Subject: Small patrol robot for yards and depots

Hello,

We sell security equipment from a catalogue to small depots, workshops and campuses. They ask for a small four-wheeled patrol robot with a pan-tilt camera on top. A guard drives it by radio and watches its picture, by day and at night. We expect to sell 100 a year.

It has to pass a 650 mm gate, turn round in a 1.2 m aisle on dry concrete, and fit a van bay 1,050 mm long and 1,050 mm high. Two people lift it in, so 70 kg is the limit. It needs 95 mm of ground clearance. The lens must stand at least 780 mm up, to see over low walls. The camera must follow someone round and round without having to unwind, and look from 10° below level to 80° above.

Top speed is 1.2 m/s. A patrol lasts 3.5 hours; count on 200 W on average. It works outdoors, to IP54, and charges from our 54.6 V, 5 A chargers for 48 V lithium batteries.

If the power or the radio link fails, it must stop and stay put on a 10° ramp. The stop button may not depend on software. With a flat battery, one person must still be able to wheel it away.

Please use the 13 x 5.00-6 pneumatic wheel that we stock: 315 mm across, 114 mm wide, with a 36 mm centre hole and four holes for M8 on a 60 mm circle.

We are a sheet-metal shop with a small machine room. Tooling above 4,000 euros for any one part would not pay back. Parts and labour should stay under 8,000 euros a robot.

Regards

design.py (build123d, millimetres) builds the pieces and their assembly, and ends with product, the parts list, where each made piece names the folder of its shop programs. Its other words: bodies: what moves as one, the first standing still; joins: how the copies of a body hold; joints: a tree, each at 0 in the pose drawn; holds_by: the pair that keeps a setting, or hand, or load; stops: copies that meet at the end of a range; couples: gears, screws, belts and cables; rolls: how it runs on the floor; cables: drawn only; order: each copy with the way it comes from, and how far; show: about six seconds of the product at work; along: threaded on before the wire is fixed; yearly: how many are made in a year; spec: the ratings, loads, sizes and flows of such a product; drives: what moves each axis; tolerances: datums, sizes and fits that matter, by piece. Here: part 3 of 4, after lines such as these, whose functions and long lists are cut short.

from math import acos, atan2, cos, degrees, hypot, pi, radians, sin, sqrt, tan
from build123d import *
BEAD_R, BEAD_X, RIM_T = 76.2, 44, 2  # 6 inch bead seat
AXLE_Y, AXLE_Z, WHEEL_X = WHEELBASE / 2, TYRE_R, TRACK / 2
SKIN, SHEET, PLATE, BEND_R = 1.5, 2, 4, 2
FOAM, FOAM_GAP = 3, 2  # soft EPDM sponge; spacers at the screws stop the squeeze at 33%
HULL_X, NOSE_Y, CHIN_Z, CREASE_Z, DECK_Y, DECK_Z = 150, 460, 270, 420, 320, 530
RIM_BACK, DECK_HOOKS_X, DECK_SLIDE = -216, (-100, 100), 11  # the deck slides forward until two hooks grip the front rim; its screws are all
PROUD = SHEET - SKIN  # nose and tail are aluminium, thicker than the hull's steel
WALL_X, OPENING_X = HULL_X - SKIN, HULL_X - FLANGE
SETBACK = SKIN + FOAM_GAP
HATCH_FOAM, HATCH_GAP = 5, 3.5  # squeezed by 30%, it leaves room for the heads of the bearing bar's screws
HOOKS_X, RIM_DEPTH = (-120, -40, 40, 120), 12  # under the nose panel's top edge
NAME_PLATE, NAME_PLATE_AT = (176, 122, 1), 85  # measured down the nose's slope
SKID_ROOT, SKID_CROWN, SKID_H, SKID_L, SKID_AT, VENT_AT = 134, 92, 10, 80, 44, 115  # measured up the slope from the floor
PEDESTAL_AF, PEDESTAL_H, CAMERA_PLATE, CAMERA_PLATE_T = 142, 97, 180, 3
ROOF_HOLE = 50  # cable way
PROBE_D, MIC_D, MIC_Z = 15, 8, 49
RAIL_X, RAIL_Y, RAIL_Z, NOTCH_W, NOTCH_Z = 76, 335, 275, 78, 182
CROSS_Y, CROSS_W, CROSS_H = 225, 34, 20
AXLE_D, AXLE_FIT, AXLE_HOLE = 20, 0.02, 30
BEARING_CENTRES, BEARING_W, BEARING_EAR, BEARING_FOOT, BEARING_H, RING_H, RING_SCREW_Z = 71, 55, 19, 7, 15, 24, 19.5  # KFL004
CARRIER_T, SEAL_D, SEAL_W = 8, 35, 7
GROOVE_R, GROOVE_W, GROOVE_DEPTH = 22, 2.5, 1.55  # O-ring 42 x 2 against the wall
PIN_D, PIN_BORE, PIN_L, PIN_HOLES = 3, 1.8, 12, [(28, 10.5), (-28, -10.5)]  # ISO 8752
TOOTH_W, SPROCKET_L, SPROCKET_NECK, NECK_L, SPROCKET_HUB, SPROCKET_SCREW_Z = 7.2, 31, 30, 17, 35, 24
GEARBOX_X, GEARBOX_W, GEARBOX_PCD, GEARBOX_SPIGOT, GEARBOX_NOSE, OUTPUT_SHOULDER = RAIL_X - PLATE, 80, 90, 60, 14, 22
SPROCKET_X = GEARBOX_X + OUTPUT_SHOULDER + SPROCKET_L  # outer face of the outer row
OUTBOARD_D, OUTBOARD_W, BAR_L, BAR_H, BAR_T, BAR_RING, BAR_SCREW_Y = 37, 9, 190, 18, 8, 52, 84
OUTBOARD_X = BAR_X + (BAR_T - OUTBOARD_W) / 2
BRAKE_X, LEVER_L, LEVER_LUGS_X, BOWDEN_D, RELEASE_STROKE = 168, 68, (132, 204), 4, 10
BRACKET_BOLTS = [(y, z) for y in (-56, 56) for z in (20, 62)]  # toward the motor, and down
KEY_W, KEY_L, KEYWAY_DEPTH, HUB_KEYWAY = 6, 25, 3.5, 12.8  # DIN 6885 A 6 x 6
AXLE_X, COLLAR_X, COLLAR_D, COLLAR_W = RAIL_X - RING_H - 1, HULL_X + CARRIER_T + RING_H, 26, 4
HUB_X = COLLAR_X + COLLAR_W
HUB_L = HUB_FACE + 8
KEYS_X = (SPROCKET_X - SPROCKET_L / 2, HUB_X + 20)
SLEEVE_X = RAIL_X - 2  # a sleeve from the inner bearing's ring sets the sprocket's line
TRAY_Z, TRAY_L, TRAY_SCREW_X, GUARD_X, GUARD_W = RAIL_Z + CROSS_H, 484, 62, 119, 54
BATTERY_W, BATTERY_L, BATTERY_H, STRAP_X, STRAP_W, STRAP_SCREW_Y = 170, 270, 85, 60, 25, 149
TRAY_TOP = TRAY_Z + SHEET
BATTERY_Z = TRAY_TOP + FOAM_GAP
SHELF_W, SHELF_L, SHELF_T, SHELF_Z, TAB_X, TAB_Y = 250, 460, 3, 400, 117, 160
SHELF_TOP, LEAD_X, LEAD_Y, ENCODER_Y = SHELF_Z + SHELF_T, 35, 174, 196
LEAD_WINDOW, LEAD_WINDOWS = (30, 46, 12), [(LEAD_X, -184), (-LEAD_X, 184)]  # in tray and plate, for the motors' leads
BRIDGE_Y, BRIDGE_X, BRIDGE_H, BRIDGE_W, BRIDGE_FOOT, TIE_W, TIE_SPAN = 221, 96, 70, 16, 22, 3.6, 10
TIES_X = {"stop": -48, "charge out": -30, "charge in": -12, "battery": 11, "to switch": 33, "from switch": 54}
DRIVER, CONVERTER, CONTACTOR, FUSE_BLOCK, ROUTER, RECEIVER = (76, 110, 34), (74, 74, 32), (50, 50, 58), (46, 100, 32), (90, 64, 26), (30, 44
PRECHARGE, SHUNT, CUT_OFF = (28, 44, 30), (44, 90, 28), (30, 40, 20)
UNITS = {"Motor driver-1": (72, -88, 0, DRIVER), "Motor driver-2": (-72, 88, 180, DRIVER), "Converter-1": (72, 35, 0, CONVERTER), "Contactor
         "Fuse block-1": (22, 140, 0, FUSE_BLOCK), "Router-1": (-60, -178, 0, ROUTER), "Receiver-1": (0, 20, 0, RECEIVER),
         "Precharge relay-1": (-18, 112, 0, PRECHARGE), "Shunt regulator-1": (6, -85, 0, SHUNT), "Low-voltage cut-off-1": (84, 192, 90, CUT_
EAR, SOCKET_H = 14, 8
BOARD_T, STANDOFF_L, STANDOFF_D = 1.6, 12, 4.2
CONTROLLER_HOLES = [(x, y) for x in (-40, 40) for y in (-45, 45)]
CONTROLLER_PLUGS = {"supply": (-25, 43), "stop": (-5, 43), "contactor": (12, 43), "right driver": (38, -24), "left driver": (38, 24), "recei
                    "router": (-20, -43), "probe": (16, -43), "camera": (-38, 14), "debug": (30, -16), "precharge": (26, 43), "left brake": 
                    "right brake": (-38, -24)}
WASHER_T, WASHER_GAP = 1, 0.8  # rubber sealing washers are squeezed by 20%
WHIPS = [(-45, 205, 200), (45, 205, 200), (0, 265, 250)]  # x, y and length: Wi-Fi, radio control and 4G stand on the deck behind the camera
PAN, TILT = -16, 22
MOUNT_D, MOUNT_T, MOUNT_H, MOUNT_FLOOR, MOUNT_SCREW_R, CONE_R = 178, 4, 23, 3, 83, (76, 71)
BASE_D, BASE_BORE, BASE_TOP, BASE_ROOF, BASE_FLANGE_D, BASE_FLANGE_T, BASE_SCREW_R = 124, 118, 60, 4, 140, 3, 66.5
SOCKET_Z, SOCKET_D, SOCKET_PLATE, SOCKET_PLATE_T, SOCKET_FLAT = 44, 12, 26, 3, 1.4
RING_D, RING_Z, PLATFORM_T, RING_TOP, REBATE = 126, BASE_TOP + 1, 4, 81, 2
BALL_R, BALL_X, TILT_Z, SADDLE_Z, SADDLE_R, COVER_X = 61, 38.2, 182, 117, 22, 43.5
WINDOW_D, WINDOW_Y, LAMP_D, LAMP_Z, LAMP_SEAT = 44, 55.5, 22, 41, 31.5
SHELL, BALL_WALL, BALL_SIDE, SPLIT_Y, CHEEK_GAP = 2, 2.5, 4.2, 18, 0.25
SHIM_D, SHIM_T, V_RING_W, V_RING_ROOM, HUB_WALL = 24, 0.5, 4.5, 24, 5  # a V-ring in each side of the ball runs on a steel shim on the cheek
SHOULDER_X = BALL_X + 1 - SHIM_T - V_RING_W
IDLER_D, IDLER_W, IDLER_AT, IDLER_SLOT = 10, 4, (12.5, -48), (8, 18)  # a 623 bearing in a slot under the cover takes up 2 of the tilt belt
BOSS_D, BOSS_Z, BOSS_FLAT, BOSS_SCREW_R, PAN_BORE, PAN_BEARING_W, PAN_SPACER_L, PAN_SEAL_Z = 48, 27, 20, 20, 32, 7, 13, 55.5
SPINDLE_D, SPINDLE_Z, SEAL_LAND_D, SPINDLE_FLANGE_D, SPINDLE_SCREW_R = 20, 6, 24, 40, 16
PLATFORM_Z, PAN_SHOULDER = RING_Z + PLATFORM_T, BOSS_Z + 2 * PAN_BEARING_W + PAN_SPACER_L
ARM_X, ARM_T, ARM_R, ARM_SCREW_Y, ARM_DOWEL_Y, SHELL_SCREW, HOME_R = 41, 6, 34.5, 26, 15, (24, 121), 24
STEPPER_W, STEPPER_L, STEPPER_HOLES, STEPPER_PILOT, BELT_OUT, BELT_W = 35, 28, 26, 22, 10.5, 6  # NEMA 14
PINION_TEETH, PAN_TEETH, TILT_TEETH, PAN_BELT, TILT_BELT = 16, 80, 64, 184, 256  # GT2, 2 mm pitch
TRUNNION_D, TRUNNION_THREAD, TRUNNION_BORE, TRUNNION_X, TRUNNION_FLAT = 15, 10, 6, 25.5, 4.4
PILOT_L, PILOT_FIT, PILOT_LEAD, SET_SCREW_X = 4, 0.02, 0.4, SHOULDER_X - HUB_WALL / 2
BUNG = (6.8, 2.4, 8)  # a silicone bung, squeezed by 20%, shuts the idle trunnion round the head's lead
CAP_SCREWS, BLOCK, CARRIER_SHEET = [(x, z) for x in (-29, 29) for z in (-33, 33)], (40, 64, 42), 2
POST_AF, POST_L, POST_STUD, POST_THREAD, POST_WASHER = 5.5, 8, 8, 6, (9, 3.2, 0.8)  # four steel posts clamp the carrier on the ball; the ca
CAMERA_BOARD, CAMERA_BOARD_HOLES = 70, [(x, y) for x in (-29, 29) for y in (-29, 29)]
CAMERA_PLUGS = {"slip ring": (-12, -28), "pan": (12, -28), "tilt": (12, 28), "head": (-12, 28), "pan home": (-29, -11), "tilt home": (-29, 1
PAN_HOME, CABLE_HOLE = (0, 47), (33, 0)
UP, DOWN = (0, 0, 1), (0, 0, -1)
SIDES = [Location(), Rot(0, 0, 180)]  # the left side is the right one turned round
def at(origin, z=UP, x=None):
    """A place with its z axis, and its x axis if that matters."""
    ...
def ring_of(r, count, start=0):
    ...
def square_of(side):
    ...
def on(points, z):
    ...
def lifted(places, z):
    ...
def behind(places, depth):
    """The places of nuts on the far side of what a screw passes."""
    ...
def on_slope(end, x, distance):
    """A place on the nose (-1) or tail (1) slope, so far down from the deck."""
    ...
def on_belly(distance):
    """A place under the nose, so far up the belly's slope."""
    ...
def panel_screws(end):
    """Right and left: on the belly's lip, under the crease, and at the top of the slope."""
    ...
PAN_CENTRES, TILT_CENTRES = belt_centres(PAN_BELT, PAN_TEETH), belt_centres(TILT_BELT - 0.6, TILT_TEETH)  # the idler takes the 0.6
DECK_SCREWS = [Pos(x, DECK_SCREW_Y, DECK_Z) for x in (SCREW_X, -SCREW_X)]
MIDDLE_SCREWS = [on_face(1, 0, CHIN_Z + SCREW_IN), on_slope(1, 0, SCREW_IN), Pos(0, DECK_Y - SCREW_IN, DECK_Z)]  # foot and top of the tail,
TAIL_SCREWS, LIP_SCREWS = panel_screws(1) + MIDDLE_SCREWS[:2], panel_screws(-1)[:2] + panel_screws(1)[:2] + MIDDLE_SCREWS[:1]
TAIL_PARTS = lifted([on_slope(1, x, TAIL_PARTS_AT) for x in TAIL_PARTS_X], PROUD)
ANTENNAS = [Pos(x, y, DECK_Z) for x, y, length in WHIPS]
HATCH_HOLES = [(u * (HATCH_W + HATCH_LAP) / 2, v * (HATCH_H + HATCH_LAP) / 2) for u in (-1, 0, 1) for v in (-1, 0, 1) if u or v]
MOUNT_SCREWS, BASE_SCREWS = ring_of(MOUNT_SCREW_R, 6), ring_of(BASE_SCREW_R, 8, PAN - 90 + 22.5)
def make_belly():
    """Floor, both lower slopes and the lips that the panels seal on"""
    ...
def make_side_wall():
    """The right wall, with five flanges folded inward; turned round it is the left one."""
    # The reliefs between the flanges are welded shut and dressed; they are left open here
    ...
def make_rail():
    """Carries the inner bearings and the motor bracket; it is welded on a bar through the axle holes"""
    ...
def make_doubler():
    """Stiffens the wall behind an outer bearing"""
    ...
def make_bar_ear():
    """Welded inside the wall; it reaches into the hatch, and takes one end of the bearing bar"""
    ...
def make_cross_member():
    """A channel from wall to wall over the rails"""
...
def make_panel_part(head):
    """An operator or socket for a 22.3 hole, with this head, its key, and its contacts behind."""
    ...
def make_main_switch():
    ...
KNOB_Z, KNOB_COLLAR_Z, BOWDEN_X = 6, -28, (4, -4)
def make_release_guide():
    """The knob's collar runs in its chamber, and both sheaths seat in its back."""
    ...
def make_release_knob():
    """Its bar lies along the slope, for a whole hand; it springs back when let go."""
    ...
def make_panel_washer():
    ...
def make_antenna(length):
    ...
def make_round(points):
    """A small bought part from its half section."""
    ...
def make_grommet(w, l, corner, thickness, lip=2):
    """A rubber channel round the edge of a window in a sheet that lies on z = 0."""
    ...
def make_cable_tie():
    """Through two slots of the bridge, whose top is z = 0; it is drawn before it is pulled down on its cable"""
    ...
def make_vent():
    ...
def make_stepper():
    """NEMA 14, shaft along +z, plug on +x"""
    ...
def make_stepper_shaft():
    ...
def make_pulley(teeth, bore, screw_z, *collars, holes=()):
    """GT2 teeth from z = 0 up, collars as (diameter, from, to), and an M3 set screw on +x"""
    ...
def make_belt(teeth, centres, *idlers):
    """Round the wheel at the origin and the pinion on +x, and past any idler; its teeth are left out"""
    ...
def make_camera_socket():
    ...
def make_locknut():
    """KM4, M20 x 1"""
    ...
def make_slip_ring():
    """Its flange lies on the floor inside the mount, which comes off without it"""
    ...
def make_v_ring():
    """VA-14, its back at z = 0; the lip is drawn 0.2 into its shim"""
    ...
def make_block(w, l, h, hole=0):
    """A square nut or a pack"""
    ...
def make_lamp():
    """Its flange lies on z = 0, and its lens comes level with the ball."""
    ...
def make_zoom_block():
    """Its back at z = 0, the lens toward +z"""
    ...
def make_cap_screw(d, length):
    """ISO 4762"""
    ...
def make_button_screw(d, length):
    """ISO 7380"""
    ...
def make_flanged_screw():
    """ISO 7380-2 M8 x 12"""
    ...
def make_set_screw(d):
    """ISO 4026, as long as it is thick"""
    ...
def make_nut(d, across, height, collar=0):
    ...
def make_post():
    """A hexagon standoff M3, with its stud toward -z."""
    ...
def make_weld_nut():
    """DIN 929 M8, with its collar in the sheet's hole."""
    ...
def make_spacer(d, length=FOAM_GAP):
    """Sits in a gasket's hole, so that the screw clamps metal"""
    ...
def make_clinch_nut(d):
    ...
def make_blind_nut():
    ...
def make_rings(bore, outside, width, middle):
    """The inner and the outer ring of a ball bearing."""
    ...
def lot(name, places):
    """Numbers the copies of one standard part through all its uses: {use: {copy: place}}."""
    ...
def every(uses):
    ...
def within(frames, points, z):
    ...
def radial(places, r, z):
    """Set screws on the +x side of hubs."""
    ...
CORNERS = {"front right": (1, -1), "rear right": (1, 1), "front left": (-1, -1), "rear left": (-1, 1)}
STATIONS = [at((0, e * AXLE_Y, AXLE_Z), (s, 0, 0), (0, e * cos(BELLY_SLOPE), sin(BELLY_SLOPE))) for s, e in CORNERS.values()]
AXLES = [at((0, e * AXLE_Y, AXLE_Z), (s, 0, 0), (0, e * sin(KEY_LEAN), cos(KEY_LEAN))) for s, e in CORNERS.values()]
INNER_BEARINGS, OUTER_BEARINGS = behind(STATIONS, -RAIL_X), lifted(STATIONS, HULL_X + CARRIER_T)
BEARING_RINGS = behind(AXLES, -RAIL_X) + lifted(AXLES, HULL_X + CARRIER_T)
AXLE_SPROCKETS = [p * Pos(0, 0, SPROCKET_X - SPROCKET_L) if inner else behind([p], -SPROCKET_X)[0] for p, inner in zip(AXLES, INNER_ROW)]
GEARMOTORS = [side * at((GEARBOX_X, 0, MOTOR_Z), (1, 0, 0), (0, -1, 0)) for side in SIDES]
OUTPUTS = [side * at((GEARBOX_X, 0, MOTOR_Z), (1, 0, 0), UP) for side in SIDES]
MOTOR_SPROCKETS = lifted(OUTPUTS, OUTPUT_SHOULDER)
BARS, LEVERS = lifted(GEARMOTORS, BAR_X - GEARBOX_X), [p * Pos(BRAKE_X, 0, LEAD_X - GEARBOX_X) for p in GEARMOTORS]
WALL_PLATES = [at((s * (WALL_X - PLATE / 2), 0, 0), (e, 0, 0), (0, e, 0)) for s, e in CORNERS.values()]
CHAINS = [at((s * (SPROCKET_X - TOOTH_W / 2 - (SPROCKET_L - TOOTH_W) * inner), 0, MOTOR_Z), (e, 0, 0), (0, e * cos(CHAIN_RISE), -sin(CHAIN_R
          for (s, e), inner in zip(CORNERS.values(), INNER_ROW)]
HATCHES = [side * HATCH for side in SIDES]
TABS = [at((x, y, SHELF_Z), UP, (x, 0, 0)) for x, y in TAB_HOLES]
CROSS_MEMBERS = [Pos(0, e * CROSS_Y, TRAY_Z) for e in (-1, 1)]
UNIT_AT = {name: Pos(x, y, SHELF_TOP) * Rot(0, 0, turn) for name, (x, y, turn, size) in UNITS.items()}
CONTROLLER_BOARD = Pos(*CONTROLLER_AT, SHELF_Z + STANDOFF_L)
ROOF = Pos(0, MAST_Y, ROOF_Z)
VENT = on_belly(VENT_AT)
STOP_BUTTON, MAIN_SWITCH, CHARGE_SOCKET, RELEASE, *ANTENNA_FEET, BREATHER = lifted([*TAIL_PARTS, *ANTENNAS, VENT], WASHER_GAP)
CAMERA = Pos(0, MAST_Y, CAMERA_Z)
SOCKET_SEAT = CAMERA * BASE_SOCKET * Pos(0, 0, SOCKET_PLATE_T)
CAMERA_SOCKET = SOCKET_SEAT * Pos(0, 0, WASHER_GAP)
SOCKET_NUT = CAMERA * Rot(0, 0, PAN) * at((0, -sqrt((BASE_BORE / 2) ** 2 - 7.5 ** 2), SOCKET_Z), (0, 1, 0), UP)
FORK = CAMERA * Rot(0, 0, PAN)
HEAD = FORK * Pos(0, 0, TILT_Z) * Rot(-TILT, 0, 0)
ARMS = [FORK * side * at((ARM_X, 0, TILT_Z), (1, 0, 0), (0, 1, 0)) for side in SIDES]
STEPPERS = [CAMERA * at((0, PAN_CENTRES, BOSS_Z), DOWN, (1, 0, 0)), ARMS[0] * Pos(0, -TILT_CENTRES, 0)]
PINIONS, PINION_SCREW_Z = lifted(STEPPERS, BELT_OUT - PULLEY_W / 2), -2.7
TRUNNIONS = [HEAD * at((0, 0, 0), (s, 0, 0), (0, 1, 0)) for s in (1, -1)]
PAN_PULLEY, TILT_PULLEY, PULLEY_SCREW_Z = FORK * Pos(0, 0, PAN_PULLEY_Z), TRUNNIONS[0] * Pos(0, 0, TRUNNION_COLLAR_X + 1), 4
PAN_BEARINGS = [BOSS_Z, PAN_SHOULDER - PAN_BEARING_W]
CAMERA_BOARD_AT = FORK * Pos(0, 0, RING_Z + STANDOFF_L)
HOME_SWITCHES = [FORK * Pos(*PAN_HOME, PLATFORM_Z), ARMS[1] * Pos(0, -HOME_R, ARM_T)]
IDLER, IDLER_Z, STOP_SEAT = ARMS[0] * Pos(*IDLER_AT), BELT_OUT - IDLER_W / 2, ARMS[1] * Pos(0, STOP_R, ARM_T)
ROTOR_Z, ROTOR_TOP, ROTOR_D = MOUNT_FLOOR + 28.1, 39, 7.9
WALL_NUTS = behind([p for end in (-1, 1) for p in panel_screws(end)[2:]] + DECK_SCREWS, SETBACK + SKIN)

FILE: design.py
BLIND_NUTS = lot("Blind nut", {"Belly-1": behind(LIP_SCREWS, SETBACK + SKIN), **{f"Side wall-{n + 1}": WALL_NUTS[n::2] + behind(within([HATCHES[n]], HATCH_HOLES, 0), SKIN) for n in (0, 1)},
                               "Rear rim-1": behind(MIDDLE_SCREWS[1:], SETBACK + SKIN)})
SPACERS = lot("Panel spacer", {"nose": lifted(panel_screws(-1), -SETBACK), "tail": lifted(TAIL_SCREWS, -SETBACK), "deck": lifted(DECK_SCREWS + MIDDLE_SCREWS[2:], -SETBACK)})
HATCH_SPACERS = lot("Hatch spacer", {"hatches": within(HATCHES, HATCH_HOLES, 0)})
CLINCH_NUTS = lot("Clinch nut M4", {
    **{f"Cross member-{n}": behind([p * Pos(x, 0, 0) for x in (-GUARD_X, -TRAY_SCREW_X, TRAY_SCREW_X, GUARD_X)], SHEET) for n, p in enumerate(CROSS_MEMBERS, 1)},
    **{f"Plate tab-{n}": behind([p], SHEET) for n, p in enumerate(TABS, 1)},
    "Battery tray-1": behind(on(STRAP_HOLES, TRAY_Z), 0), "Electronics plate-1": behind(on(UNIT_HOLES + BRIDGE_HOLES, SHELF_Z), 0)})
CAMERA_NUTS = lot("Clinch nut M5", {"Camera plate-1": behind(within([ROOF], MOUNT_SCREWS, PEDESTAL_H), 0)})
WELD_NUTS = lot("Weld nut", {**{f"Motor bracket-{n}": behind(within([p], BRACKET_BOLTS, 0), 0) for n, p in enumerate(GEARMOTORS, 1)},
                             **{f"Doubler-{n}": behind(within([p], FLANGE_HOLES, WALL_X), PLATE) for n, p in enumerate(STATIONS, 1)}})
STANDOFFS = lot("Standoff", {"Electronics plate-1": on(CONTROLLER_POSTS, SHELF_Z), "Pan platform-1": within([FORK], CAMERA_BOARD_HOLES, RING_Z)})
WASHER_M4, WASHER_M8, WIDE_WASHER = 0.8, 1.6, 4
WASHERS = lot("Washer M8", {"inner": within(INNER_BEARINGS, FLANGE_HOLES, BEARING_FOOT), "outer": within(OUTER_BEARINGS, FLANGE_HOLES, BEARING_FOOT)})
WIDE_WASHERS = lot("Wide washer M8", {n: within([p], BRACKET_BOLTS, 2 * PLATE) for n, p in enumerate(GEARMOTORS, 1)})
M8X12 = lot("Bar screw, thread lock", {n: within([p], BAR_HOLES, BAR_T + PLATE) for n, p in enumerate(BARS, 1)})
M8X16 = lot("Bolt M8x16, thread lock", {corner: within([p], WHEEL_HOLES, WHEEL_X + RIM_T) for corner, p in zip(CORNERS, AXLES)})
M8X20 = lot("Bolt M8x20, thread lock", {n: lifted(washers.values(), WIDE_WASHER) for n, washers in WIDE_WASHERS.items()})
M8X25 = lot("Bolt M8x25", {"bearings": within(STATIONS, FLANGE_HOLES, RAIL_X + PLATE)})  # their flat heads stand 4.7 off the chains' pins
M8_NUTS = lot("Locknut M8", {"bearings": lifted(WASHERS["inner"].values(), WASHER_M8)})
M8X30 = lot("Bolt M8x30, thread sealant and lock", {"bearings": lifted(WASHERS["outer"].values(), WASHER_M8)})
M6X12 = lot("Gearbox screw, thread lock", {n: within([p], GEARBOX_HOLES, PLATE) for n, p in enumerate(GEARMOTORS, 1)})
M5_SET = lot("Set screw M5, thread lock", {**{corner: radial(BEARING_RINGS[n::4], AXLE_SEAT_R + 5, RING_SCREW_Z) + radial([AXLE_SPROCKETS[n]], AXLE_D / 2 - KEYWAY_DEPTH + KEY_W + 5, SPROCKET_SCREW_Z) for n, corner in enumerate(CORNERS)},
                              **{n: radial([p * Rot(0, 0, 90)], AXLE_D / 2 + 5, SPROCKET_L / 2) for n, p in enumerate(MOTOR_SPROCKETS, 1)}})
M4X10 = lot("Screw M4x10, nylon patch", {"nose": lifted(panel_screws(-1), PROUD), "tail": lifted(TAIL_SCREWS, PROUD), "deck": DECK_SCREWS + MIDDLE_SCREWS[2:], "tray": on(TRAY_HOLES, TRAY_TOP),
                            "guards": on([(s * GUARD_X, e * CROSS_Y) for s, e in CORNERS.values()], TRAY_Z + SKIN), "straps": on(STRAP_HOLES, TRAY_TOP + SKIN),
                            "plate": on(TAB_HOLES, SHELF_TOP), "units": on(UNIT_HOLES, SHELF_TOP + 3) + on(BRIDGE_HOLES, SHELF_TOP + SHEET)})
M4X12 = lot("Screw M4x12, nylon patch", {"hatches": within(HATCHES, HATCH_HOLES, HATCH_GAP + SHEET)})
M5X12_MOUNT = lot("Mount screw, thread lock", {"mount": within([CAMERA], MOUNT_SCREWS, MOUNT_T)})
POSTS = lot("Carrier post, nylon patch", {"carrier": [HEAD * p for p in along_y(SPLIT_Y)]})
POST_WASHERS = lot("Wide washer M3", {"cap": lifted(POSTS["carrier"].values(), POST_L)})

M3X6 = lot("Screw M3x6, nylon patch", {"controller": within([CONTROLLER_BOARD], CONTROLLER_HOLES, BOARD_T), "board": within([CAMERA_BOARD_AT], CAMERA_BOARD_HOLES, BOARD_T),
                          "spindle": within([FORK], SPINDLE_SCREWS, SPINDLE_TOP), "block": [HEAD * at((x, SPLIT_Y, z), (0, 1, 0)) for x, z in BLOCK_HOLES],
                          "cap": lifted(POST_WASHERS["cap"].values(), POST_WASHER[2])})
M3X8 = lot("Screw M3x8, thread lock", {"base": within([CAMERA], BASE_SCREWS, MOUNT_H + BASE_FLANGE_T), "boss": behind(within([CAMERA], BOSS_SCREWS, BOSS_Z), MOTOR_PLATE_T),
                          "motor": within(STEPPERS[:1], square_of(STEPPER_HOLES), MOTOR_PLATE_T), "arms": behind(within([FORK], ARM_SCREWS, RING_Z), -HEAD_SINK)})
M3X10 = lot("Screw M3x10, nylon patch", {"motor": within(STEPPERS[1:], square_of(STEPPER_HOLES), ARM_T), "shell": within(ARMS, ARM_SHELL_HOLES, ARM_T)})
M3_SET = lot("Set screw M3, thread lock", {"pan rotor": radial(PINIONS[:1], 2 + 3, PINION_SCREW_Z), "tilt rotor": radial(PINIONS[1:], 2 + 3, PINION_SCREW_Z),
                              "fork": radial([PAN_PULLEY], SPINDLE_FLAT + 3, PULLEY_SCREW_Z), "head": radial([TILT_PULLEY], TRUNNION_FLAT + 3, PULLEY_SCREW_Z),
                              "trunnions": radial(TRUNNIONS, TRUNNION_FLAT + 3, SET_SCREW_X)})
COVER_M25 = lot("Cover screw, nylon patch", {"covers": [FORK * side * p for side in SIDES for p in COVER_SEATS]})
M2X5 = lot("Screw M2x5, nylon patch", {"slip ring": behind(within([CAMERA], SLIP_RING_HOLES, 0), 0), "socket": within([SOCKET_SEAT], SOCKET_HOLES, 0)})
PANEL_NUTS = lot("Panel nut", {"tail": behind(TAIL_PARTS, SHEET)})
M12_NUTS = lot("Nut M12", {"deck": behind(ANTENNAS, SKIN), "vent": behind([VENT], SKIN)})


def placed(places, piece):
    return [p * piece for p in places]


if __name__ == "__main__":
    pan_inner, pan_outer = make_rings(SPINDLE_D, PAN_BORE, PAN_BEARING_W, 23.8)
    tilt_inner, tilt_outer = make_rings(TRUNNION_D, TILT_BORE, TILT_BEARING_W, 17.9)
    outboard_inner, outboard_outer = make_rings(AXLE_D, OUTBOARD_D, OUTBOARD_W, 25.4)
    idler_inner, idler_outer = make_rings(3, IDLER_D, IDLER_W, 5.2)
    assembly = Compound(children=[
        Location() * make_belly(),  # Belly-1
        *placed(SIDES, make_side_wall()),  # Side wall
        *placed([side * Plane.YZ.offset(RAIL_X).location for side in SIDES], make_rail()),  # Rail
        *placed(WALL_PLATES, make_doubler()),  # Doubler
        *placed(WALL_PLATES, make_bar_ear()),  # Bar ear
        *placed(CROSS_MEMBERS, make_cross_member()),  # Cross member
        *placed(TABS, make_plate_tab()),  # Plate tab
        Location() * make_front_rim(),  # Front rim-1
        Location() * make_rear_rim(),  # Rear rim-1
        on_belly(SKID_AT) * make_skid(),  # Skid-1
        BREATHER * make_vent(),  # Breather vent-1
        Location() * make_nose_panel(),  # Nose panel-1
        *placed([Plane.YZ.offset(x).location for x in HOOKS_X], make_nose_hook()),  # Nose hook
        on_slope(-1, 0, NAME_PLATE_AT) * Pos(0, 0, PROUD) * make_name_plate(),  # Name plate-1
        Location() * make_tail_panel(),  # Tail panel-1
        Location() * make_deck(),  # Deck-1
        *placed([Plane.YZ.offset(x).location for x in DECK_HOOKS_X], make_deck_hook()),  # Deck hook
        Location() * make_nose_gasket(),  # Nose gasket-1
        Location() * make_tail_gasket(),  # Tail gasket-1
        Location() * make_deck_gasket(),  # Deck gasket-1
        *placed(HATCHES, make_hatch_gasket()),  # Hatch gasket
        *placed(lifted(HATCHES, HATCH_GAP), make_hatch_cover()),  # Hatch cover
        ROOF * make_upper_housing(),  # Upper housing-1
        ROOF * make_pedestal_front(),  # Pedestal front-1
        ROOF * Rot(0, 0, 180) * make_pedestal_rear(),  # Pedestal rear-1
        ROOF * Pos(0, 0, PEDESTAL_H) * make_camera_plate(),  # Camera plate-1
        CAMERA * Pos(0, 0, -FOAM_GAP) * make_camera_gasket(),  # Camera gasket-1
        ROOF * PROBE * make_round([(0, -18), (PROBE_D / 2, -18), (PROBE_D / 2, 0), (9, 0), (8.5, 1.2), (6.5, 1.2), (6.5, -2), (0, -2)]),  # Ultrasonic probe-1
        *placed([ROOF * p for p in MICS], make_round([(0, -12), (MIC_D / 2, -12), (MIC_D / 2, 0), (5.5, 0), (5, 1), (3, 1), (3, -1), (0, -1)])),  # Microphone

        *placed(INNER_BEARINGS, make_bearing_housing()),  # Flange bearing
        *placed(OUTER_BEARINGS, make_bearing_housing(PIN_HOLES)),  # Outer flange bearing
        *placed(BEARING_RINGS, make_bearing_ring()),  # Flange bearing ring
        *placed(lifted(STATIONS, HULL_X), make_seal_carrier()),  # Seal carrier
        *placed(behind(STATIONS, -HULL_X - SEAL_W), make_lip_seal(AXLE_D - 0.4, SEAL_D, SEAL_W)),  # Axle seal
        *placed(lifted(STATIONS, HULL_X + GROOVE_DEPTH / 2), make_o_ring(42, 2)),  # Carrier O-ring
        *placed(within(STATIONS, PIN_HOLES, HULL_X + 2), tube(PIN_D, PIN_BORE, PIN_L)),  # Spring pin
        *placed(lifted(AXLES, AXLE_X), make_stub_axle()),  # Stub axle
        *placed([p for x in KEYS_X for p in lifted(AXLES, x)], make_key()),  # Key
        *placed(AXLE_SPROCKETS, make_sprocket(False)),  # Axle sprocket
        *placed(lifted(AXLES, SLEEVE_X), make_sprocket_sleeve()),  # Sprocket sleeve
        *placed(lifted(AXLES, HUB_X), make_hub()),  # Hub
        *placed(lifted(AXLES, HUB_X + HUB_L), tube(30, 17, 3)),  # Hub washer
        *placed(lifted(AXLES, HUB_X + HUB_L + 3), make_nut(16, 24, 14.8, 19.6)),  # Hub nut
        *placed(lifted(AXLES, WHEEL_X), make_rim()),  # Rim
        *placed(lifted(AXLES, WHEEL_X), make_tyre()),  # Tyre
        *placed(GEARMOTORS, make_motor_bracket()),  # Motor bracket
        *placed(GEARMOTORS, make_gearmotor()),  # Gearmotor
        *placed(OUTPUTS, make_gearmotor_output()),  # Gearmotor output
        *placed(MOTOR_SPROCKETS, make_sprocket(True)),  # Motor sprocket
        *placed(lifted(OUTPUTS, SPROCKET_X - GEARBOX_X), make_output_sleeve()),  # Output sleeve
        *placed(lifted(OUTPUTS, OUTBOARD_X - GEARBOX_X), outboard_inner),  # Outboard bearing inner ring
        *placed(lifted(GEARMOTORS, OUTBOARD_X - GEARBOX_X), outboard_outer),  # Outboard bearing outer ring
        *placed(BARS, make_bearing_bar()),  # Bearing bar
        *placed(LEVERS, make_brake_lever()),  # Brake lever
        *placed(CHAINS, make_chain()),  # Chain
        *placed([Pos(s * GUARD_X, 0, TRAY_Z) for s in (1, -1)], make_chain_guard()),  # Chain guard

        Pos(0, 0, TRAY_Z) * make_battery_tray(),  # Battery tray-1
        *placed([Pos(s * STRAP_X, 0, TRAY_TOP) for s in (1, -1)], make_battery_pad()),  # Battery pad
        Pos(0, 0, BATTERY_Z) * make_battery(),  # Battery-1
        *placed([Pos(s * STRAP_X, 0, TRAY_TOP) for s in (1, -1)], make_battery_strap()),  # Battery strap
        Pos(0, 0, SHELF_Z) * make_electronics_plate(),  # Electronics plate-1
        Pos(0, BRIDGE_Y, SHELF_TOP) * make_cable_bridge(),  # Cable bridge-1
        *placed([Pos(x, BRIDGE_Y, SHELF_TOP + BRIDGE_H) for x in TIES_X.values()], make_cable_tie()),  # Cable tie
        *placed(on(LEAD_WINDOWS, TRAY_Z), make_grommet(*LEAD_WINDOW, SHEET)),  # Tray grommet
        *placed(on(LEAD_WINDOWS, SHELF_Z), make_grommet(*LEAD_WINDOW, SHELF_T)),  # Plate grommet
        ROOF * Pos(0, 0, -SKIN) * make_grommet(ROOF_HOLE, ROOF_HOLE, ROOF_HOLE / 2, SKIN),  # Roof grommet-1
        CAMERA * Pos(*CABLE_HOLE, 0) * make_grommet(10, 10, 5, MOUNT_FLOOR),  # Mount grommet-1
        CONTROLLER_BOARD * make_controller_board(),  # Controller board-1
        *placed([UNIT_AT["Motor driver-1"], UNIT_AT["Motor driver-2"]], make_unit(DRIVER, 7)),  # Motor driver
        UNIT_AT["Converter-1"] * make_unit(CONVERTER, 7),  # Converter-1
        UNIT_AT["Contactor-1"] * make_unit(CONTACTOR),  # Contactor-1
        UNIT_AT["Fuse block-1"] * make_unit(FUSE_BLOCK),  # Fuse block-1
        UNIT_AT["Router-1"] * make_unit(ROUTER),  # Router-1
        UNIT_AT["Receiver-1"] * make_unit(RECEIVER),  # Receiver-1
        UNIT_AT["Precharge relay-1"] * make_unit(PRECHARGE),  # Precharge relay-1
        UNIT_AT["Shunt regulator-1"] * make_unit(SHUNT, 4),  # Shunt regulator-1
        UNIT_AT["Low-voltage cut-off-1"] * make_unit(CUT_OFF),  # Low-voltage cut-off-1
        STOP_BUTTON * make_panel_part([(11, 6), (11, 14), (20, 14), (20, 20), (16, 25), (0, 27)]),  # Stop button-1
        MAIN_SWITCH * make_main_switch(),  # Main switch-1
        CHARGE_SOCKET * make_panel_part([(13, 4), (13, 14), (12, 15), (0, 15)]),  # Charge socket-1
        RELEASE * make_release_guide(),  # Release guide-1
        RELEASE * make_release_knob(),  # Release knob-1
        *placed(ANTENNA_FEET[:2], make_antenna(WHIPS[0][2])),  # Antenna
        ANTENNA_FEET[2] * make_antenna(WHIPS[2][2]),  # Cellular antenna-1
        *placed(TAIL_PARTS, make_panel_washer()),  # Sealing washer 22
        *placed([*ANTENNAS, VENT, SOCKET_SEAT], tube(17, 12.2, WASHER_T)),  # Sealing washer 12

        CAMERA * make_camera_mount(),  # Camera mount-1
        CAMERA * make_camera_base(),  # Camera base-1
        CAMERA * Pos(0, 0, (RING_SEAT_Z + MOUNT_H) / 2) * make_o_ring(122, 1.5),  # Base O-ring-1
        CAMERA * CAMERA_VENT * make_round([(0, -6), (2.45, -6), (2.45, -1), (0, -1)]),  # Camera vent-1
        CAMERA * BASE_SOCKET * make_socket_plate(),  # Socket plate-1
        CAMERA_SOCKET * make_camera_socket(),  # Camera socket-1
        SOCKET_NUT * make_nut(SOCKET_D, 15, 3),  # Socket nut-1
        CAMERA * Pos(0, 0, BOSS_Z - MOTOR_PLATE_T) * make_pan_motor_plate(),  # Pan motor plate-1
        *placed([CAMERA * Pos(0, 0, z) for z in PAN_BEARINGS], pan_outer),  # Pan bearing outer ring
        *placed([FORK * Pos(0, 0, z) for z in PAN_BEARINGS], pan_inner),  # Pan bearing inner ring
        CAMERA * Pos(0, 0, BOSS_Z + PAN_BEARING_W) * make_outer_spacer(),  # Outer spacer-1
        FORK * Pos(0, 0, BOSS_Z + PAN_BEARING_W) * make_inner_spacer(),  # Inner spacer-1
        CAMERA * Pos(0, 0, PAN_SEAL_Z) * make_lip_seal(SEAL_LAND_D - 0.4, PAN_BORE, 4),  # Pan seal-1
        FORK * make_pan_spindle(),  # Pan spindle-1
        PAN_PULLEY * make_pulley(PAN_TEETH, SPINDLE_D, PULLEY_SCREW_Z, (23.6, PULLEY_W, BOSS_Z - PAN_PULLEY_Z), holes=ring_of(BOSS_SCREW_R, 3, 30 - PAN)),  # Pan pulley-1
        FORK * Pos(0, 0, PAN_NUT_Z) * make_locknut(),  # Pan nut-1
        CAMERA * at((0, 0, BOSS_Z - BELT_OUT), UP, (0, 1, 0)) * make_belt(PAN_TEETH, PAN_CENTRES),  # Pan belt-1
        CAMERA * Pos(0, 0, MOUNT_FLOOR) * make_slip_ring(),  # Slip ring-1
        FORK * make_round([(0, ROTOR_Z - 22), (2.5, ROTOR_Z - 22), (2.5, ROTOR_Z), (ROTOR_D / 2, ROTOR_Z), (ROTOR_D / 2, ROTOR_TOP), (0, ROTOR_TOP)]),  # Slip ring rotor-1
        FORK * Pos(0, 0, ROTOR_TOP - 6) * tube(SPINDLE_BORE + 0.2, ROTOR_D - 0.1, 6),  # Rotor sleeve-1
        *placed(STEPPERS, make_stepper()),  # Stepper
        *placed(STEPPERS, make_stepper_shaft()),  # Stepper shaft
        *placed(PINIONS, make_pulley(PINION_TEETH, 5, PINION_SCREW_Z, (13, -4.9, -0.5), (14, -0.5, 0), (14, PULLEY_W, PULLEY_W + 0.5))),  # Motor pulley
        FORK * make_pan_platform(),  # Pan platform-1
        CAMERA_BOARD_AT * make_camera_board(),  # Camera board-1
        *placed(ARMS, make_fork_arm()),  # Fork arm
        *placed(within([FORK], ARM_DOWELS, RING_Z), make_round([(0, 0), (1.2, 0), (1.5, 0.3), (1.5, DOWEL_L - 0.3), (1.2, DOWEL_L), (0, DOWEL_L)])),  # Dowel
        *placed(lifted(ARMS, ARM_T - TILT_BEARING_W), tilt_outer),  # Tilt bearing outer ring
        *placed(lifted(TRUNNIONS, TRUNNION_COLLAR_X - TILT_BEARING_W), tilt_inner),  # Tilt bearing inner ring
        FORK * make_fork_shell(),  # Fork shell-1
        *placed([FORK * side for side in SIDES], make_side_cover()),  # Side cover
        TILT_PULLEY * make_pulley(TILT_TEETH, TRUNNION_THREAD, PULLEY_SCREW_Z),  # Tilt pulley-1
        ARMS[0] * at((0, 0, BELT_OUT), UP, (0, -1, 0)) * make_belt(TILT_TEETH, TILT_CENTRES, (-IDLER_AT[1], IDLER_AT[0])),  # Tilt belt-1
        IDLER * Pos(0, 0, IDLER_Z) * idler_outer,  # Idler outer ring-1
        IDLER * Pos(0, 0, IDLER_Z) * idler_inner,  # Idler inner ring-1
        IDLER * Pos(0, 0, ARM_T) * tube(5.5, 3.2, IDLER_Z - ARM_T),  # Idler spacer-1
        IDLER * Pos(0, 0, IDLER_Z + IDLER_W) * make_button_screw(3, 12),  # Idler screw, nylon patch-1
        IDLER * Pos(0, 0, NUT_GROOVE_DEPTH - 1.8) * make_block(5.5, 5.5, 1.8, 3),  # Idler nut-1
        STOP_SEAT * tube(9, 4.3, WASHER_M4),  # Washer M4-1
        STOP_SEAT * Pos(0, 0, WASHER_M4) * make_button_screw(4, 12),  # Tilt stop screw, thread lock-1
        TRUNNIONS[0] * make_drive_trunnion(),  # Drive trunnion-1
        TRUNNIONS[1] * make_idle_trunnion(),  # Idle trunnion-1
        TRUNNIONS[1] * Pos(0, 0, TRUNNION_COLLAR_X - BUNG[2]) * tube(*BUNG),  # Lead bung-1
        *placed(lifted(TRUNNIONS, SHOULDER_X), make_v_ring()),  # Tilt seal
        *placed(lifted(ARMS, SHOULDER_X + V_RING_W - ARM_X), tube(SHIM_D, TRUNNION_D + 2, SHIM_T)),  # Seal shim
        *placed(behind(TRUNNIONS, HUB_WALL - SHOULDER_X), make_nut(TRUNNION_THREAD, 14, 3)),  # Trunnion nut
        HEAD * make_ball_front(),  # Ball front-1
        HEAD * make_ball_cap(),  # Ball cap-1
        HEAD * at((0, SPLIT_Y, 0), (0, 1, 0), (1, 0, 0)) * make_cap_gasket(),  # Cap gasket-1
        *placed(every(POSTS), make_post()),  # Carrier post, nylon patch
        *placed(every(POST_WASHERS), tube(*POST_WASHER)),  # Wide washer M3
        HEAD * at((0, SPLIT_Y, 0), (0, -1, 0), (1, 0, 0)) * make_block_carrier(),  # Block carrier-1
        HEAD * at((0, CARRIER_Y, 0), (0, -1, 0), (1, 0, 0)) * make_zoom_block(),  # Zoom camera block-1
        HEAD * at((0, SPLIT_Y, -16), (0, 1, 0), (1, 0, 0)) * make_block(30, 20, 8),  # Desiccant pack-1
        HEAD * WINDOW * make_round([(0, -2.4), (WINDOW_D / 2, -2.4), (WINDOW_D / 2, -0.4), (0, -0.4)]),  # Window-1
        *placed([HEAD * p for p in LAMPS], make_lamp()),  # Infrared lamp
        *placed(HOME_SWITCHES, make_round([(0, -4), (SENSOR_D / 2, -4), (SENSOR_D / 2, 0), (3.5, 0), (3.5, 1.5), (0, 1.5)])),  # Home switch
        *placed([FORK * Pos(*PAN_HOME, BASE_TOP - 2), HEAD * TILT_MAGNET * Pos(0, 0, -TILT_MAGNET_SEAT)], make_round([(0, 0), (2, 0), (2, 2), (0, 2)])),  # Home magnet

        *placed(every(CLINCH_NUTS), make_clinch_nut(4)),  # Clinch nut M4
        *placed(every(BLIND_NUTS), make_blind_nut()),  # Blind nut
        *placed(every(SPACERS), make_spacer(4)),  # Panel spacer
        *placed(every(HATCH_SPACERS), make_spacer(4, HATCH_GAP)),  # Hatch spacer
        *placed(within([CAMERA], MOUNT_SCREWS, -FOAM_GAP), make_spacer(5)),  # Mount spacer
        *placed(every(CAMERA_NUTS), make_clinch_nut(5)),  # Clinch nut M5

        *placed(every(WELD_NUTS), make_weld_nut()),  # Weld nut
        *placed(every(STANDOFFS), tube(STANDOFF_D, 3, STANDOFF_L)),  # Standoff
        *placed(every(M8X12), make_flanged_screw()),  # Bar screw, thread lock
        *placed(every(M8X16), make_cap_screw(8, 16)),  # Bolt M8x16, thread lock
        *placed(every(M8X20), make_cap_screw(8, 20)),  # Bolt M8x20, thread lock
        *placed(every(M8X25), make_button_screw(8, 25)),  # Bolt M8x25
        *placed(every(M8_NUTS), make_nut(8, 13, 6.8, 9.2)),  # Locknut M8
        *placed(every(M8X30), make_cap_screw(8, 30)),  # Bolt M8x30, thread sealant and lock
        *placed(every(WASHERS), tube(16, 8.4, WASHER_M8)),  # Washer M8
        *placed(every(WIDE_WASHERS), tube(21, 8.4, WIDE_WASHER)),  # Wide washer M8
        *placed(every(M6X12), make_cap_screw(6, 12)),  # Gearbox screw, thread lock
        *placed(every(M5_SET), make_set_screw(5)),  # Set screw M5, thread lock
        *placed(every(M4X10), make_button_screw(4, 10)),  # Screw M4x10, nylon patch
        *placed(every(M4X12), make_button_screw(4, 12)),  # Screw M4x12, nylon patch
        *placed(every(M5X12_MOUNT), make_button_screw(5, 12)),  # Mount screw, thread lock
        *placed(every(M3X6), make_button_screw(3, 6)),  # Screw M3x6, nylon patch
        *placed(every(M3X8), make_button_screw(3, 8)),  # Screw M3x8, thread lock
        *placed(every(M3X10), make_button_screw(3, 10)),  # Screw M3x10, nylon patch
        *placed(every(M3_SET), make_set_screw(3)),  # Set screw M3, thread lock
        *placed(every(COVER_M25), make_cap_screw(2.5, 8)),  # Cover screw, nylon patch
        *placed(every(M2X5), make_cap_screw(2, 5)),  # Screw M2x5, nylon patch
        *placed(every(PANEL_NUTS), make_nut(22, 27, 5)),  # Panel nut
        *placed(every(M12_NUTS), make_nut(12, 18, 6)),  # Nut M12
    ])


# ================================================================ the product
def xyz(place, x=0, y=0, z=0):
    return [round(v, 3) for v in (place * Pos(x, y, z)).position]


def way(place, length=1):
    return [round(length * v, 5) for v in place.z_axis.direction]


def ids(name, *numbers):
    return [f"{name}-{n}" for n in numbers]


def put(copies, direction=None, travel=0):
    return {"put": [copies] if isinstance(copies, str) else list(copies), **({"from": list(direction), "travel": travel} if direction else {})}


def by_path(copies, *moves):
    return {**put(copies), "path": [list(move) for move in moves]}


def driven_in(copies, travel, sign=1, before=None):
    """Fasteners come along their own axes, after the moves that before gives for their place; those that come the same way share a step."""
    steps = {}
    for copy, place in copies.items():
        steps.setdefault((tuple(way(place, sign)), before(place.position) if before else ()), []).append(copy)
    return [by_path(names, [travel * v for v in direction], *moves) if moves else put(names, direction, travel) for (direction, moves), names in steps.items()]


def from_its_end(p):
    """Through the open nose or tail, at the height of their crease."""
    return ((0, 0, round(CREASE_Z + 20 - p.Z)), (0, 330 if p.Y > 0 else -330, 0))


def aside(name, *steps):
    return {"group": name, "steps": list(steps)}


def with_nuts(copy, nuts=CLINCH_NUTS):
    return aside(copy, put(copy), *driven_in(nuts[copy], 12))


def made(material, finish, *names):
    return {name: {"folder": name.lower().replace(" ", "_"), "material": material, "finish": finish} for name in names}


def bought(name, finish, grams=None, material=None, threads=None):
    return {key: value for key, value in dict(bought=name, finish=finish, grams=grams, material=material, threads=threads).items() if value}


def thread(d, pitch, start, end, male=False):
    return {"male": male, "d": d, "pitch": pitch, "from": list(start), "to": list(end)}


def tapped(points, d, pitch, depth):
    return [thread(d, pitch, (x, y, 0), (x, y, depth)) for x, y in points]


def across(d, pitch, z, inner, outer):
    return [thread(d, pitch, (outer, 0, z), (inner, 0, z))]


def cable(d, finish, corners, body="hull", bend=4):
    """A cable along straight runs, bent at each corner to so many diameters or as wide as the runs allow, and never under three."""
    p = [Vector(*c) for c in corners]
    through = [(p[0], p[1] - p[0])]
    for k in range(1, len(p) - 1):
        a, b = p[k] - p[k - 1], p[k + 1] - p[k]
        room = min(a.length * (0.95 if k == 1 else 0.49), b.length * (0.95 if k == len(p) - 2 else 0.49))
        cut = min(bend * d * tan(radians(a.get_angle(b)) / 2), room)
        through += [(p[k] - a.normalized() * cut, a), (p[k] + b.normalized() * cut, b)]
    through.append((p[-1], p[-1] - p[-2]))
    return {"d": d, "finish": finish, "through": [[body, [round(v, 2) for v in q], [round(v, 4) for v in u.normalized()]] for q, u in through]}


def socket(unit, name):
    size = UNITS[unit][3]
    return xyz(UNIT_AT[unit], *SOCKETS[size][name], size[2] + SOCKET_H)


def plug(name):
    return xyz(CONTROLLER_BOARD, *CONTROLLER_PLUGS[name], BOARD_T)


def rise(point, z):
    return [point, (point[0], point[1], z)]


def arch(a, b, z):
    return rise(a, z) + rise(b, z)[::-1]


def into(place, depth, lead, x=0):
    """The last run of a cable, into the back of a panel part."""
    return [xyz(place, x, 0, -depth - lead), xyz(place, x, 0, -depth)]


def over_bridge(tie, d):
    return [(TIES_X[tie], BRIDGE_Y + reach, SHELF_TOP + BRIDGE_H + d / 2) for reach in (45, -18)]


def from_tail(place, tie, x=0, lead=45):
    """Out of the back of a part on the tail's slope, and round to the bridge."""
    bend, end = into(place, PANEL_DEPTH, lead, x)
    return [end, bend, (TIES_X[tie], BRIDGE_Y + 55, bend[2])]


def tied(d, finish, tie, start, end, z=None):
    """From behind, through its tie on the bridge, to a socket; with z, it runs on at that height."""
    rear, front = over_bridge(tie, d)
    return cable(d, finish, [*start, rear, *([front, (*end[:2], z)] if z else [(*end[:2], rear[2])]), end])


def gland(n, y, x=0):
    """Where a lead leaves a gearmotor."""
    return xyz(GEARMOTORS[n - 1], y, -40, LEAD_X + x - GEARBOX_X)


def bowden(n, side):
    """From the release knob down the tail and forward under the motors, through a lug to the brake's lever; it has its sheath's size throughout"""
    start, turn, eye = xyz(RELEASE, BOWDEN_X[n - 1], 0, KNOB_COLLAR_Z), xyz(RELEASE, BOWDEN_X[n - 1], 0, -135), xyz(LEVERS[n - 1], 0, LEVER_L)
    line = cable(BOWDEN_D, BLACK, [start, turn, (eye[0], turn[1], eye[2]), eye], bend=14)
    line["through"][0][0], line["through"][-1][0] = "release knob", f"{side} brake lever"
    return line


def inside(frame, *corners):
    return [xyz(frame, *c) for c in corners]


def camera_plug(name, z):
    return rise((*CAMERA_PLUGS[name], RING_Z + STANDOFF_L + BOARD_T), z)


RED, BLACK, GREY, BLUE, YELLOW = "red plastic", "black rubber", "grey plastic", "blue plastic", "yellow plastic"
BATTERY_LEADS = [[(x, y, BATTERY_Z + BATTERY_H / 2) for y in (BATTERY_L / 2 + 12, BRIDGE_Y + 45)] for x in (9, -18)]
TILT_MOTOR_Z, LOOP_R, FUSES = TILT_Z - TILT_CENTRES, 16, "Fuse block-1"
# Rails and what hangs on them; each cable carries both poles, but for the two single leads of the main switch
#   48 V, 30 A (2 x 4 mm2): battery - 30 A fuse - main switch - fuse block. Charging, 54.6 V 5 A: charge socket - 10 A fuse - the pack's own charge port.
#   Drive bus: fuse block - contactor - fuse block - a 15 A fuse for each driver (2 x 1.5 mm2; 10 A rated, 15 A at 60 N m) - motor phases; each encoder goes to its driver.
#   The precharge relay first fills the drivers' 2 mF through 47 ohm (1.2 A, 0.5 s). The shunt regulator, on a 15 A fuse, burns what braking lifts over 56 V.
#   12 V, 10 A: fuse block (5 A at 48 V) - low-voltage cut-off - converter - controller board (7 A fuse), which has a fuse for each branch:
#     Stop, 1 A: the button's first contact - the switches of both brake levers, which open when the brakes are lifted by hand -
#     coils of contactor (0.25 A) and precharge relay, and both drivers' safe-torque-off inputs - their transistors.
#     Brakes, 2 A: the button's second contact - both brake coils (0.6 A each) - their transistor. No brake hangs on the drive bus or on firmware.
#     The transistors are off in reset, and a watchdog chip resets a processor that hangs. The contactor's mirror contact is read before each start.
#     A run ends at 43 V, which the drivers report. At 42 V the cut-off sheds every load until the pack is back at 46 V; its own 1.5 mA leave three weeks to charge.
#     Router, 1 A: 0.5 A. Camera, 4 A: 2.4 A with both axes moving and the lamps on, 1.4 A with the steppers at their holding current.
#   Only the plugs of the two drivers, and of the two brakes, are alike, and these may be swapped; the stop button's is of a series of its own.
#   Controller: CAN to both drivers, serial to router and receiver, 5 V and echo to the ultrasonic probe, RS-485 to the camera.
#   Router: Ethernet to the camera, both microphones, the Wi-Fi and the cellular antenna. The receiver has the third antenna.
#   Camera, through the slip ring: 12 V on three ways a pole (6 A), RS-485 and Ethernet up, the pan stepper's four leads down. Its board drives both steppers
#   (0.7 A a phase, 0.5 A holding), reads both home switches, and feeds zoom block and lamps (0.6 A) through the bung in the idle trunnion; a loop of that lead under the side cover winds up as the head tilts.
#   The socket on the base is a service tap of 12 V and RS-485.
# The leads to tail and deck unplug at the electronics plate before these come off; their spare length is left out
CABLES = [
    tied(8, RED, "battery", BATTERY_LEADS[0], socket(FUSES, "battery")),
    tied(5, BLACK, "charge in", BATTERY_LEADS[1], socket(FUSES, "charge in"), 469),
    tied(5, BLACK, "charge out", from_tail(CHARGE_SOCKET, "charge out", lead=65), socket(FUSES, "charge out"), 461),
    tied(4.5, RED, "to switch", from_tail(MAIN_SWITCH, "to switch", -5), socket(FUSES, "to switch")),
    tied(4.5, RED, "from switch", from_tail(MAIN_SWITCH, "from switch", 5), socket(FUSES, "from switch"), 470),
    cable(4.5, YELLOW, [*from_tail(STOP_BUTTON, "stop"), *over_bridge("stop", 4.5), (-58, 150, 496), *rise(plug("stop"), 496)[::-1]]),
    bowden(1, "right"), bowden(2, "left"),
    cable(8, RED, arch(socket(FUSES, "to contactor"), socket("Contactor-1", "in"), 512)),
    cable(8, RED, arch(socket("Contactor-1", "out"), socket(FUSES, "from contactor"), 512)),
    cable(4, RED, [*rise(socket("Contactor-1", "precharge"), 492), (20, 139, 492), *rise(socket("Precharge relay-1", "bus"), 492)[::-1]]),
    cable(7, RED, arch(socket(FUSES, "right driver"), socket("Motor driver-1", "supply"), 484)),
    cable(7, RED, arch(socket(FUSES, "left driver"), socket("Motor driver-2", "supply"), 472)),
    cable(7, RED, arch(socket(FUSES, "shunt"), socket("Shunt regulator-1", "bus"), 492)),
    cable(5, RED, [*rise(socket(FUSES, "electronics"), 462), (51, 148, 462), *rise(socket("Low-voltage cut-off-1", "in"), 454)[::-1]]),
    cable(5, RED, [*rise(socket("Low-voltage cut-off-1", "out"), 454), (116, 164, 454), (116, 90, 462), *rise(socket("Converter-1", "in"), 462)[::-1]]),
    cable(5, RED, arch(socket("Converter-1", "controller"), plug("supply"), 462)),
    cable(4, YELLOW, arch(plug("contactor"), socket("Contactor-1", "coil"), 502)),
    cable(3, YELLOW, arch(plug("precharge"), socket("Precharge relay-1", "coil"), 454)),
    *[cable(8, BLACK, arch(gland(n, LEAD_Y, 4.5), socket(f"Motor driver-{n}", "motor"), 472)) for n in (1, 2)],
    *[cable(5, GREY, arch(gland(n, ENCODER_Y), socket(f"Motor driver-{n}", "encoder"), 484)) for n in (1, 2)],
    cable(4, YELLOW, arch(gland(1, LEAD_Y, -6), plug("right brake"), 440)),
    cable(4, YELLOW, [*rise(gland(2, LEAD_Y, -6), 452), (-36, 100, 452), (-40, 30, 452), (-112, 0, 446), (-114, -56, 440), *rise(plug("left brake"), 436)[::-1]]),
    cable(4.5, GREY, arch(plug("right driver"), socket("Motor driver-1", "bus"), 462)),
    cable(4.5, GREY, arch(plug("left driver"), socket("Motor driver-2", "bus"), 470)),
    cable(4, GREY, arch(plug("receiver"), socket("Receiver-1", "signal"), 446)),
    cable(4.5, GREY, arch(plug("router"), socket("Router-1", "controller"), 456)),
    cable(3, BLACK, arch(socket("Router-1", "Wi-Fi"), xyz(ANTENNA_FEET[0], z=-12), 504)),
    cable(3, BLACK, [*rise(socket("Receiver-1", "antenna"), 440), (51, 100, 448), (51, 188, 446), (68, 207, 470), (68, 205, 498), (45, 205, 498), xyz(ANTENNA_FEET[1], z=-12)]),
    cable(3, BLACK, arch(socket("Router-1", "4G"), xyz(ANTENNA_FEET[2], z=-12), 508)),
    cable(3.5, GREY, [*rise(plug("probe"), 470), *into(ROOF * PROBE, 18, 45)]),
    *[cable(3, GREY, [*rise(socket("Router-1", ear), 500), xyz(ROOF, s * 10, -12, -50), xyz(ROOF, s * 10, -12, 10), *into(ROOF * p, 12, 36)]) for ear, s, p in (("right ear", 1, MICS[0]), ("left ear", -1, MICS[1]))],
    cable(5, BLACK, [*rise(plug("camera"), 515), *inside(CAMERA, (-3.3, 0, -140), (-3.3, 0, MOUNT_FLOOR))]),
    cable(5, BLUE, [*rise(socket("Router-1", "camera"), 490), *inside(CAMERA, (3.3, 0, -150), (3.3, 0, MOUNT_FLOOR))]),
    cable(2.5, GREY, inside(CAMERA, (0, 4.5, MOUNT_FLOOR), (0, 4.5, -16), (33, 2, -16), (33, 2, 14), (36, 14, 48), (36, PAN_CENTRES, 48), (21.5, PAN_CENTRES, 48))),
    cable(2.5, BLACK, [*inside(CAMERA, (0, -4.5, MOUNT_FLOOR), (0, -4.5, -16), (33, -2, -16), (33, -2, 14), (26, -24, 36)), *into(CAMERA_SOCKET, 10, 18)]),
    cable(3.5, BLACK, inside(FORK, (-1.7, 0, ROTOR_TOP), (-1.7, 0, 96), *camera_plug("slip ring", 96)[::-1]), "fork"),
    cable(2.5, GREY, inside(FORK, (1.9, 0, ROTOR_TOP), (1.9, 0, 88), (3, -14, 92), *camera_plug("pan", 92)[::-1]), "fork"),
    cable(2.5, GREY, inside(FORK, *camera_plug("tilt", 111), (ARM_X - 21, 44, 111), (ARM_X - 21, 44, TILT_MOTOR_Z), (ARM_X - 21, 21.5, TILT_MOTOR_Z)), "fork"),
    cable(2, GREY, inside(FORK, *camera_plug("pan home", 90), (-18, 47, 90), (0, 47, 84), (*PAN_HOME, PLATFORM_Z + 1.5)), "fork"),
    cable(1.6, GREY, inside(FORK, *camera_plug("tilt home", 93), (-54, 6, 93), (-54, 6, TILT_Z - HOME_R - 16), (-55, 0, TILT_Z - HOME_R), (-48.5, 0, TILT_Z - HOME_R)), "fork"),
    *[cable(2, RED, [xyz(HEAD, 0, 4, s * BLOCK[2] / 2), xyz(HEAD, 0, 4, s * LAMP_Z), xyz(HEAD * p, z=-9)], "head") for s, p in zip((1, -1), LAMPS)],
    cable(2.5, BLACK, [*inside(FORK, *camera_plug("head", 99), (-26, -5, 99), (-55.5, -5, 99), (-55.5, -5, TILT_Z - 48), (-53.5, -LOOP_R, TILT_Z - 22),
                               (-53.5, -LOOP_R, TILT_Z + LOOP_R), (-53.5, LOOP_R, TILT_Z + LOOP_R), (-55.7, LOOP_R, TILT_Z), (-55.7, 0, TILT_Z)),
                       *inside(HEAD, (-22.3, 0, 0), (-22.3, 15.5, 0), (-22.3, 42, 6), (0, 42, BLOCK_PLUG[1]), (0, CARRIER_Y + 4, BLOCK_PLUG[1]))], "fork"),
]
for point in CABLES[-1]["through"][-10:]:  # from the bung inward
    point[0] = "head"

STEEL, ALUMINIUM, SHEET_ALUMINIUM = "mild steel S235", "aluminium 6061-T6", "aluminium 5052-H32"
PAINT, ZINC, ANODISED, STAINLESS = "#1b1c20 paint", "zinc steel", "#1b1c20 anodised aluminium", "stainless steel"
WHEEL, GEARMOTOR = "pneumatic wheel 13 x 5.00-6, block tread, with tube and split steel rim", "brushless servo motor 48 V 400 W, geared 40:1 at a right angle to 75 rpm and 41 N m, shaft 20 x 73 for 2.5 kN radial, with encoder and 12 V 7 W power-off brake with hand release and monitoring switch"
OUTBOARD, RELEASE_CONTROL = "deep groove ball bearing 6904-2RS C3, 20 x 37 x 9", "sprung pull control without lock, with non-turning 80 mm T-bar, for two Bowden cables, 22 mm, stroke 10, IP65"
FLANGE_BEARING, STEPPER, SLIP_RING = "two-bolt flange ball bearing KFL004, 20 mm, sealed", "stepper motor NEMA 14, 35 x 28, 0.7 A and 7 ohm a phase, 0.125 N m", "capsule slip ring 12.5 mm, 18 ways, 2 A each"
PANEL_THREAD, WHIP_THREAD = [[thread(d, 1.5, (0, 0, 0), (0, 0, -12), True)] for d in (22, 12)]
PIECES = {
    **made(STEEL, PAINT, "Belly", "Side wall", "Rail", "Doubler", "Bar ear", "Cross member", "Plate tab", "Front rim", "Rear rim", "Skid", "Deck",
           "Deck hook", "Upper housing", "Pedestal front", "Pedestal rear", "Camera plate"),
    **made(SHEET_ALUMINIUM, PAINT, "Nose panel", "Nose hook", "Tail panel", "Hatch cover", "Socket plate"), **made("acrylic", "#101012 plastic", "Name plate"), **made("aluminium A356", PAINT, "Ball front"),
    **made(STEEL, ZINC, "Motor bracket", "Bearing bar", "Battery strap"),
    **made("foam", "black foam", "Nose gasket", "Tail gasket", "Deck gasket", "Hatch gasket", "Camera gasket", "Cap gasket", "Battery pad"),
    **made("steel C45", ZINC, "Stub axle"),
    **made(ALUMINIUM, "aluminium", "Hub", "Seal carrier", "Sprocket sleeve", "Output sleeve", "Outer spacer", "Inner spacer", "Fork arm"),
    **made(ALUMINIUM, ANODISED, "Camera mount", "Camera base", "Pan platform"),
    **made(SHEET_ALUMINIUM, "aluminium", "Chain guard", "Battery tray", "Electronics plate", "Cable bridge", "Pan motor plate", "Block carrier"),
    **made("stainless steel 303", STAINLESS, "Pan spindle", "Drive trunnion", "Idle trunnion"),
    **made("ASA", PAINT, "Fork shell", "Side cover", "Ball cap"),
    **made("FR4", "green plastic", "Controller board", "Camera board"),
    "Tyre": bought(WHEEL, "black rubber", 1450, "rubber NR"), "Rim": bought(WHEEL, ZINC, 650, "steel"),
    "Gearmotor": bought(GEARMOTOR, "dark grey paint", 4200, "aluminium", tapped(GEARBOX_HOLES, 6, 1, -12)), "Gearmotor output": bought(GEARMOTOR, "steel", 400, "steel"),
    "Brake lever": bought(GEARMOTOR, ZINC, 55, "steel"),
    "Outboard bearing inner ring": bought(OUTBOARD, "steel", 12, "steel"), "Outboard bearing outer ring": bought(OUTBOARD, "steel", 25, "steel"),
    "Bar screw, thread lock": bought("flanged button head screw ISO 7380-2 M8 x 12, 10.9", ZINC, 9, "steel", [thread(8, 1.25, (0, 0, 0), (0, 0, -12), True)]),
    "Flange bearing": bought(FLANGE_BEARING, ZINC, 110, "zinc"), "Outer flange bearing": bought(FLANGE_BEARING, ZINC, 110, "zinc"),
    "Flange bearing ring": bought(FLANGE_BEARING, "steel", 55, "steel", across(5, 0.8, RING_SCREW_Z, AXLE_D / 2, 14.5)),
    "Axle seal": bought("radial lip seal 20 x 35 x 7", BLACK, 8, "rubber NBR"), "Pan seal": bought("radial lip seal 24 x 32 x 4", BLACK, 3, "rubber NBR"),
    "Tilt seal": bought("V-ring seal VA-14, greased", BLACK, 0.5, "rubber NBR"), "Seal shim": bought("shim washer DIN 988, 17 x 24 x 0.5", STAINLESS, 0.9, STAINLESS),
    "Lead bung": bought("silicone single-wire seal 2.4 x 6.8 x 8", GREY, 0.3, "silicone"), "Wide washer M3": bought("wide washer ISO 7093, 3.2 x 9 x 0.8", STAINLESS, 0.35, STAINLESS),
    "Carrier post, nylon patch": bought("hexagon standoff M3, male and female, 5.5 x 8, stud 8 long with a nylon locking patch", STAINLESS, 1.7, STAINLESS,
                                        [thread(3, 0.5, (0, 0, 0), (0, 0, -POST_STUD), True), thread(3, 0.5, (0, 0, POST_L), (0, 0, POST_L - POST_THREAD))]),
    "Axle sprocket": bought("sprocket 08B-1, 11 teeth, hardened, bore 20 with keyway", "blackened steel", 135, "steel", across(5, 0.8, SPROCKET_SCREW_Z, HUB_KEYWAY, SPROCKET_HUB / 2)),
    "Motor sprocket": bought("sprocket for two single chains 08B-1, 11 teeth, hardened, bore 20 with keyway", "blackened steel", 165, "steel",
                             [thread(5, 0.8, (0, SPROCKET_NECK / 2, SPROCKET_L / 2), (0, AXLE_D / 2, SPROCKET_L / 2))]),
    "Chain": bought("roller chain 08B-1, 12.7 pitch, 58 links with joining link", "steel", 510, "steel"),
    "Spring pin": bought("slotted spring pin ISO 8752 3 x 12", STAINLESS, 0.4, "stainless spring steel 301"), "Wide washer M8": bought("heavy washer DIN 7349, 8.4 x 21 x 4", ZINC, 9, "steel"),
    "Key": bought("parallel key DIN 6885 A 6 x 6 x 25", "steel", 7, "steel"),
    "Breather vent": bought("membrane breather vent M12 x 1.5", STAINLESS, 14, STAINLESS, [thread(12, 1.5, (0, 0, 0), (0, 0, -10), True)]),
    "Battery": bought("lithium-ion battery 48 V 18 Ah with protection board and thermistor", BLUE, 5000, "PVC"),
    "Motor driver": bought("brushless motor driver 48 V 15 A, 30 A peak, CAN, safe-torque-off input", "black anodised aluminium", 380, "aluminium"),
    "Converter": bought("DC-DC converter 48 V to 12 V 10 A", "aluminium", 280, "aluminium"),
    "Contactor": bought("DC contactor 48 V 50 A with mirror contact, coil 12 V 3 W", "black plastic", 190, "PBT-GF30"),
    "Precharge relay": bought("precharge relay 60 V 10 A with resistor 47 ohm, coil 12 V 0.5 W", "black plastic", 50, "PBT-GF30"),
    "Shunt regulator": bought("shunt regulator 56 V with braking resistor 5 ohm", "black anodised aluminium", 160, "aluminium"),
    "Low-voltage cut-off": bought("low-voltage disconnect 48 V 10 A, off at 42 V, on at 46 V, 1.5 mA", "black plastic", 60, "PBT-GF30"),
    "Fuse block": bought("fuse block 58 V with return bar, fuses 30 A, 3 x 15 A, 10 A and 5 A", "black plastic", 140, "PBT-GF30"),
    "Router": bought("4G and Wi-Fi video router with audio inputs, 12 V 6 W", "grey paint", 200, "aluminium"),
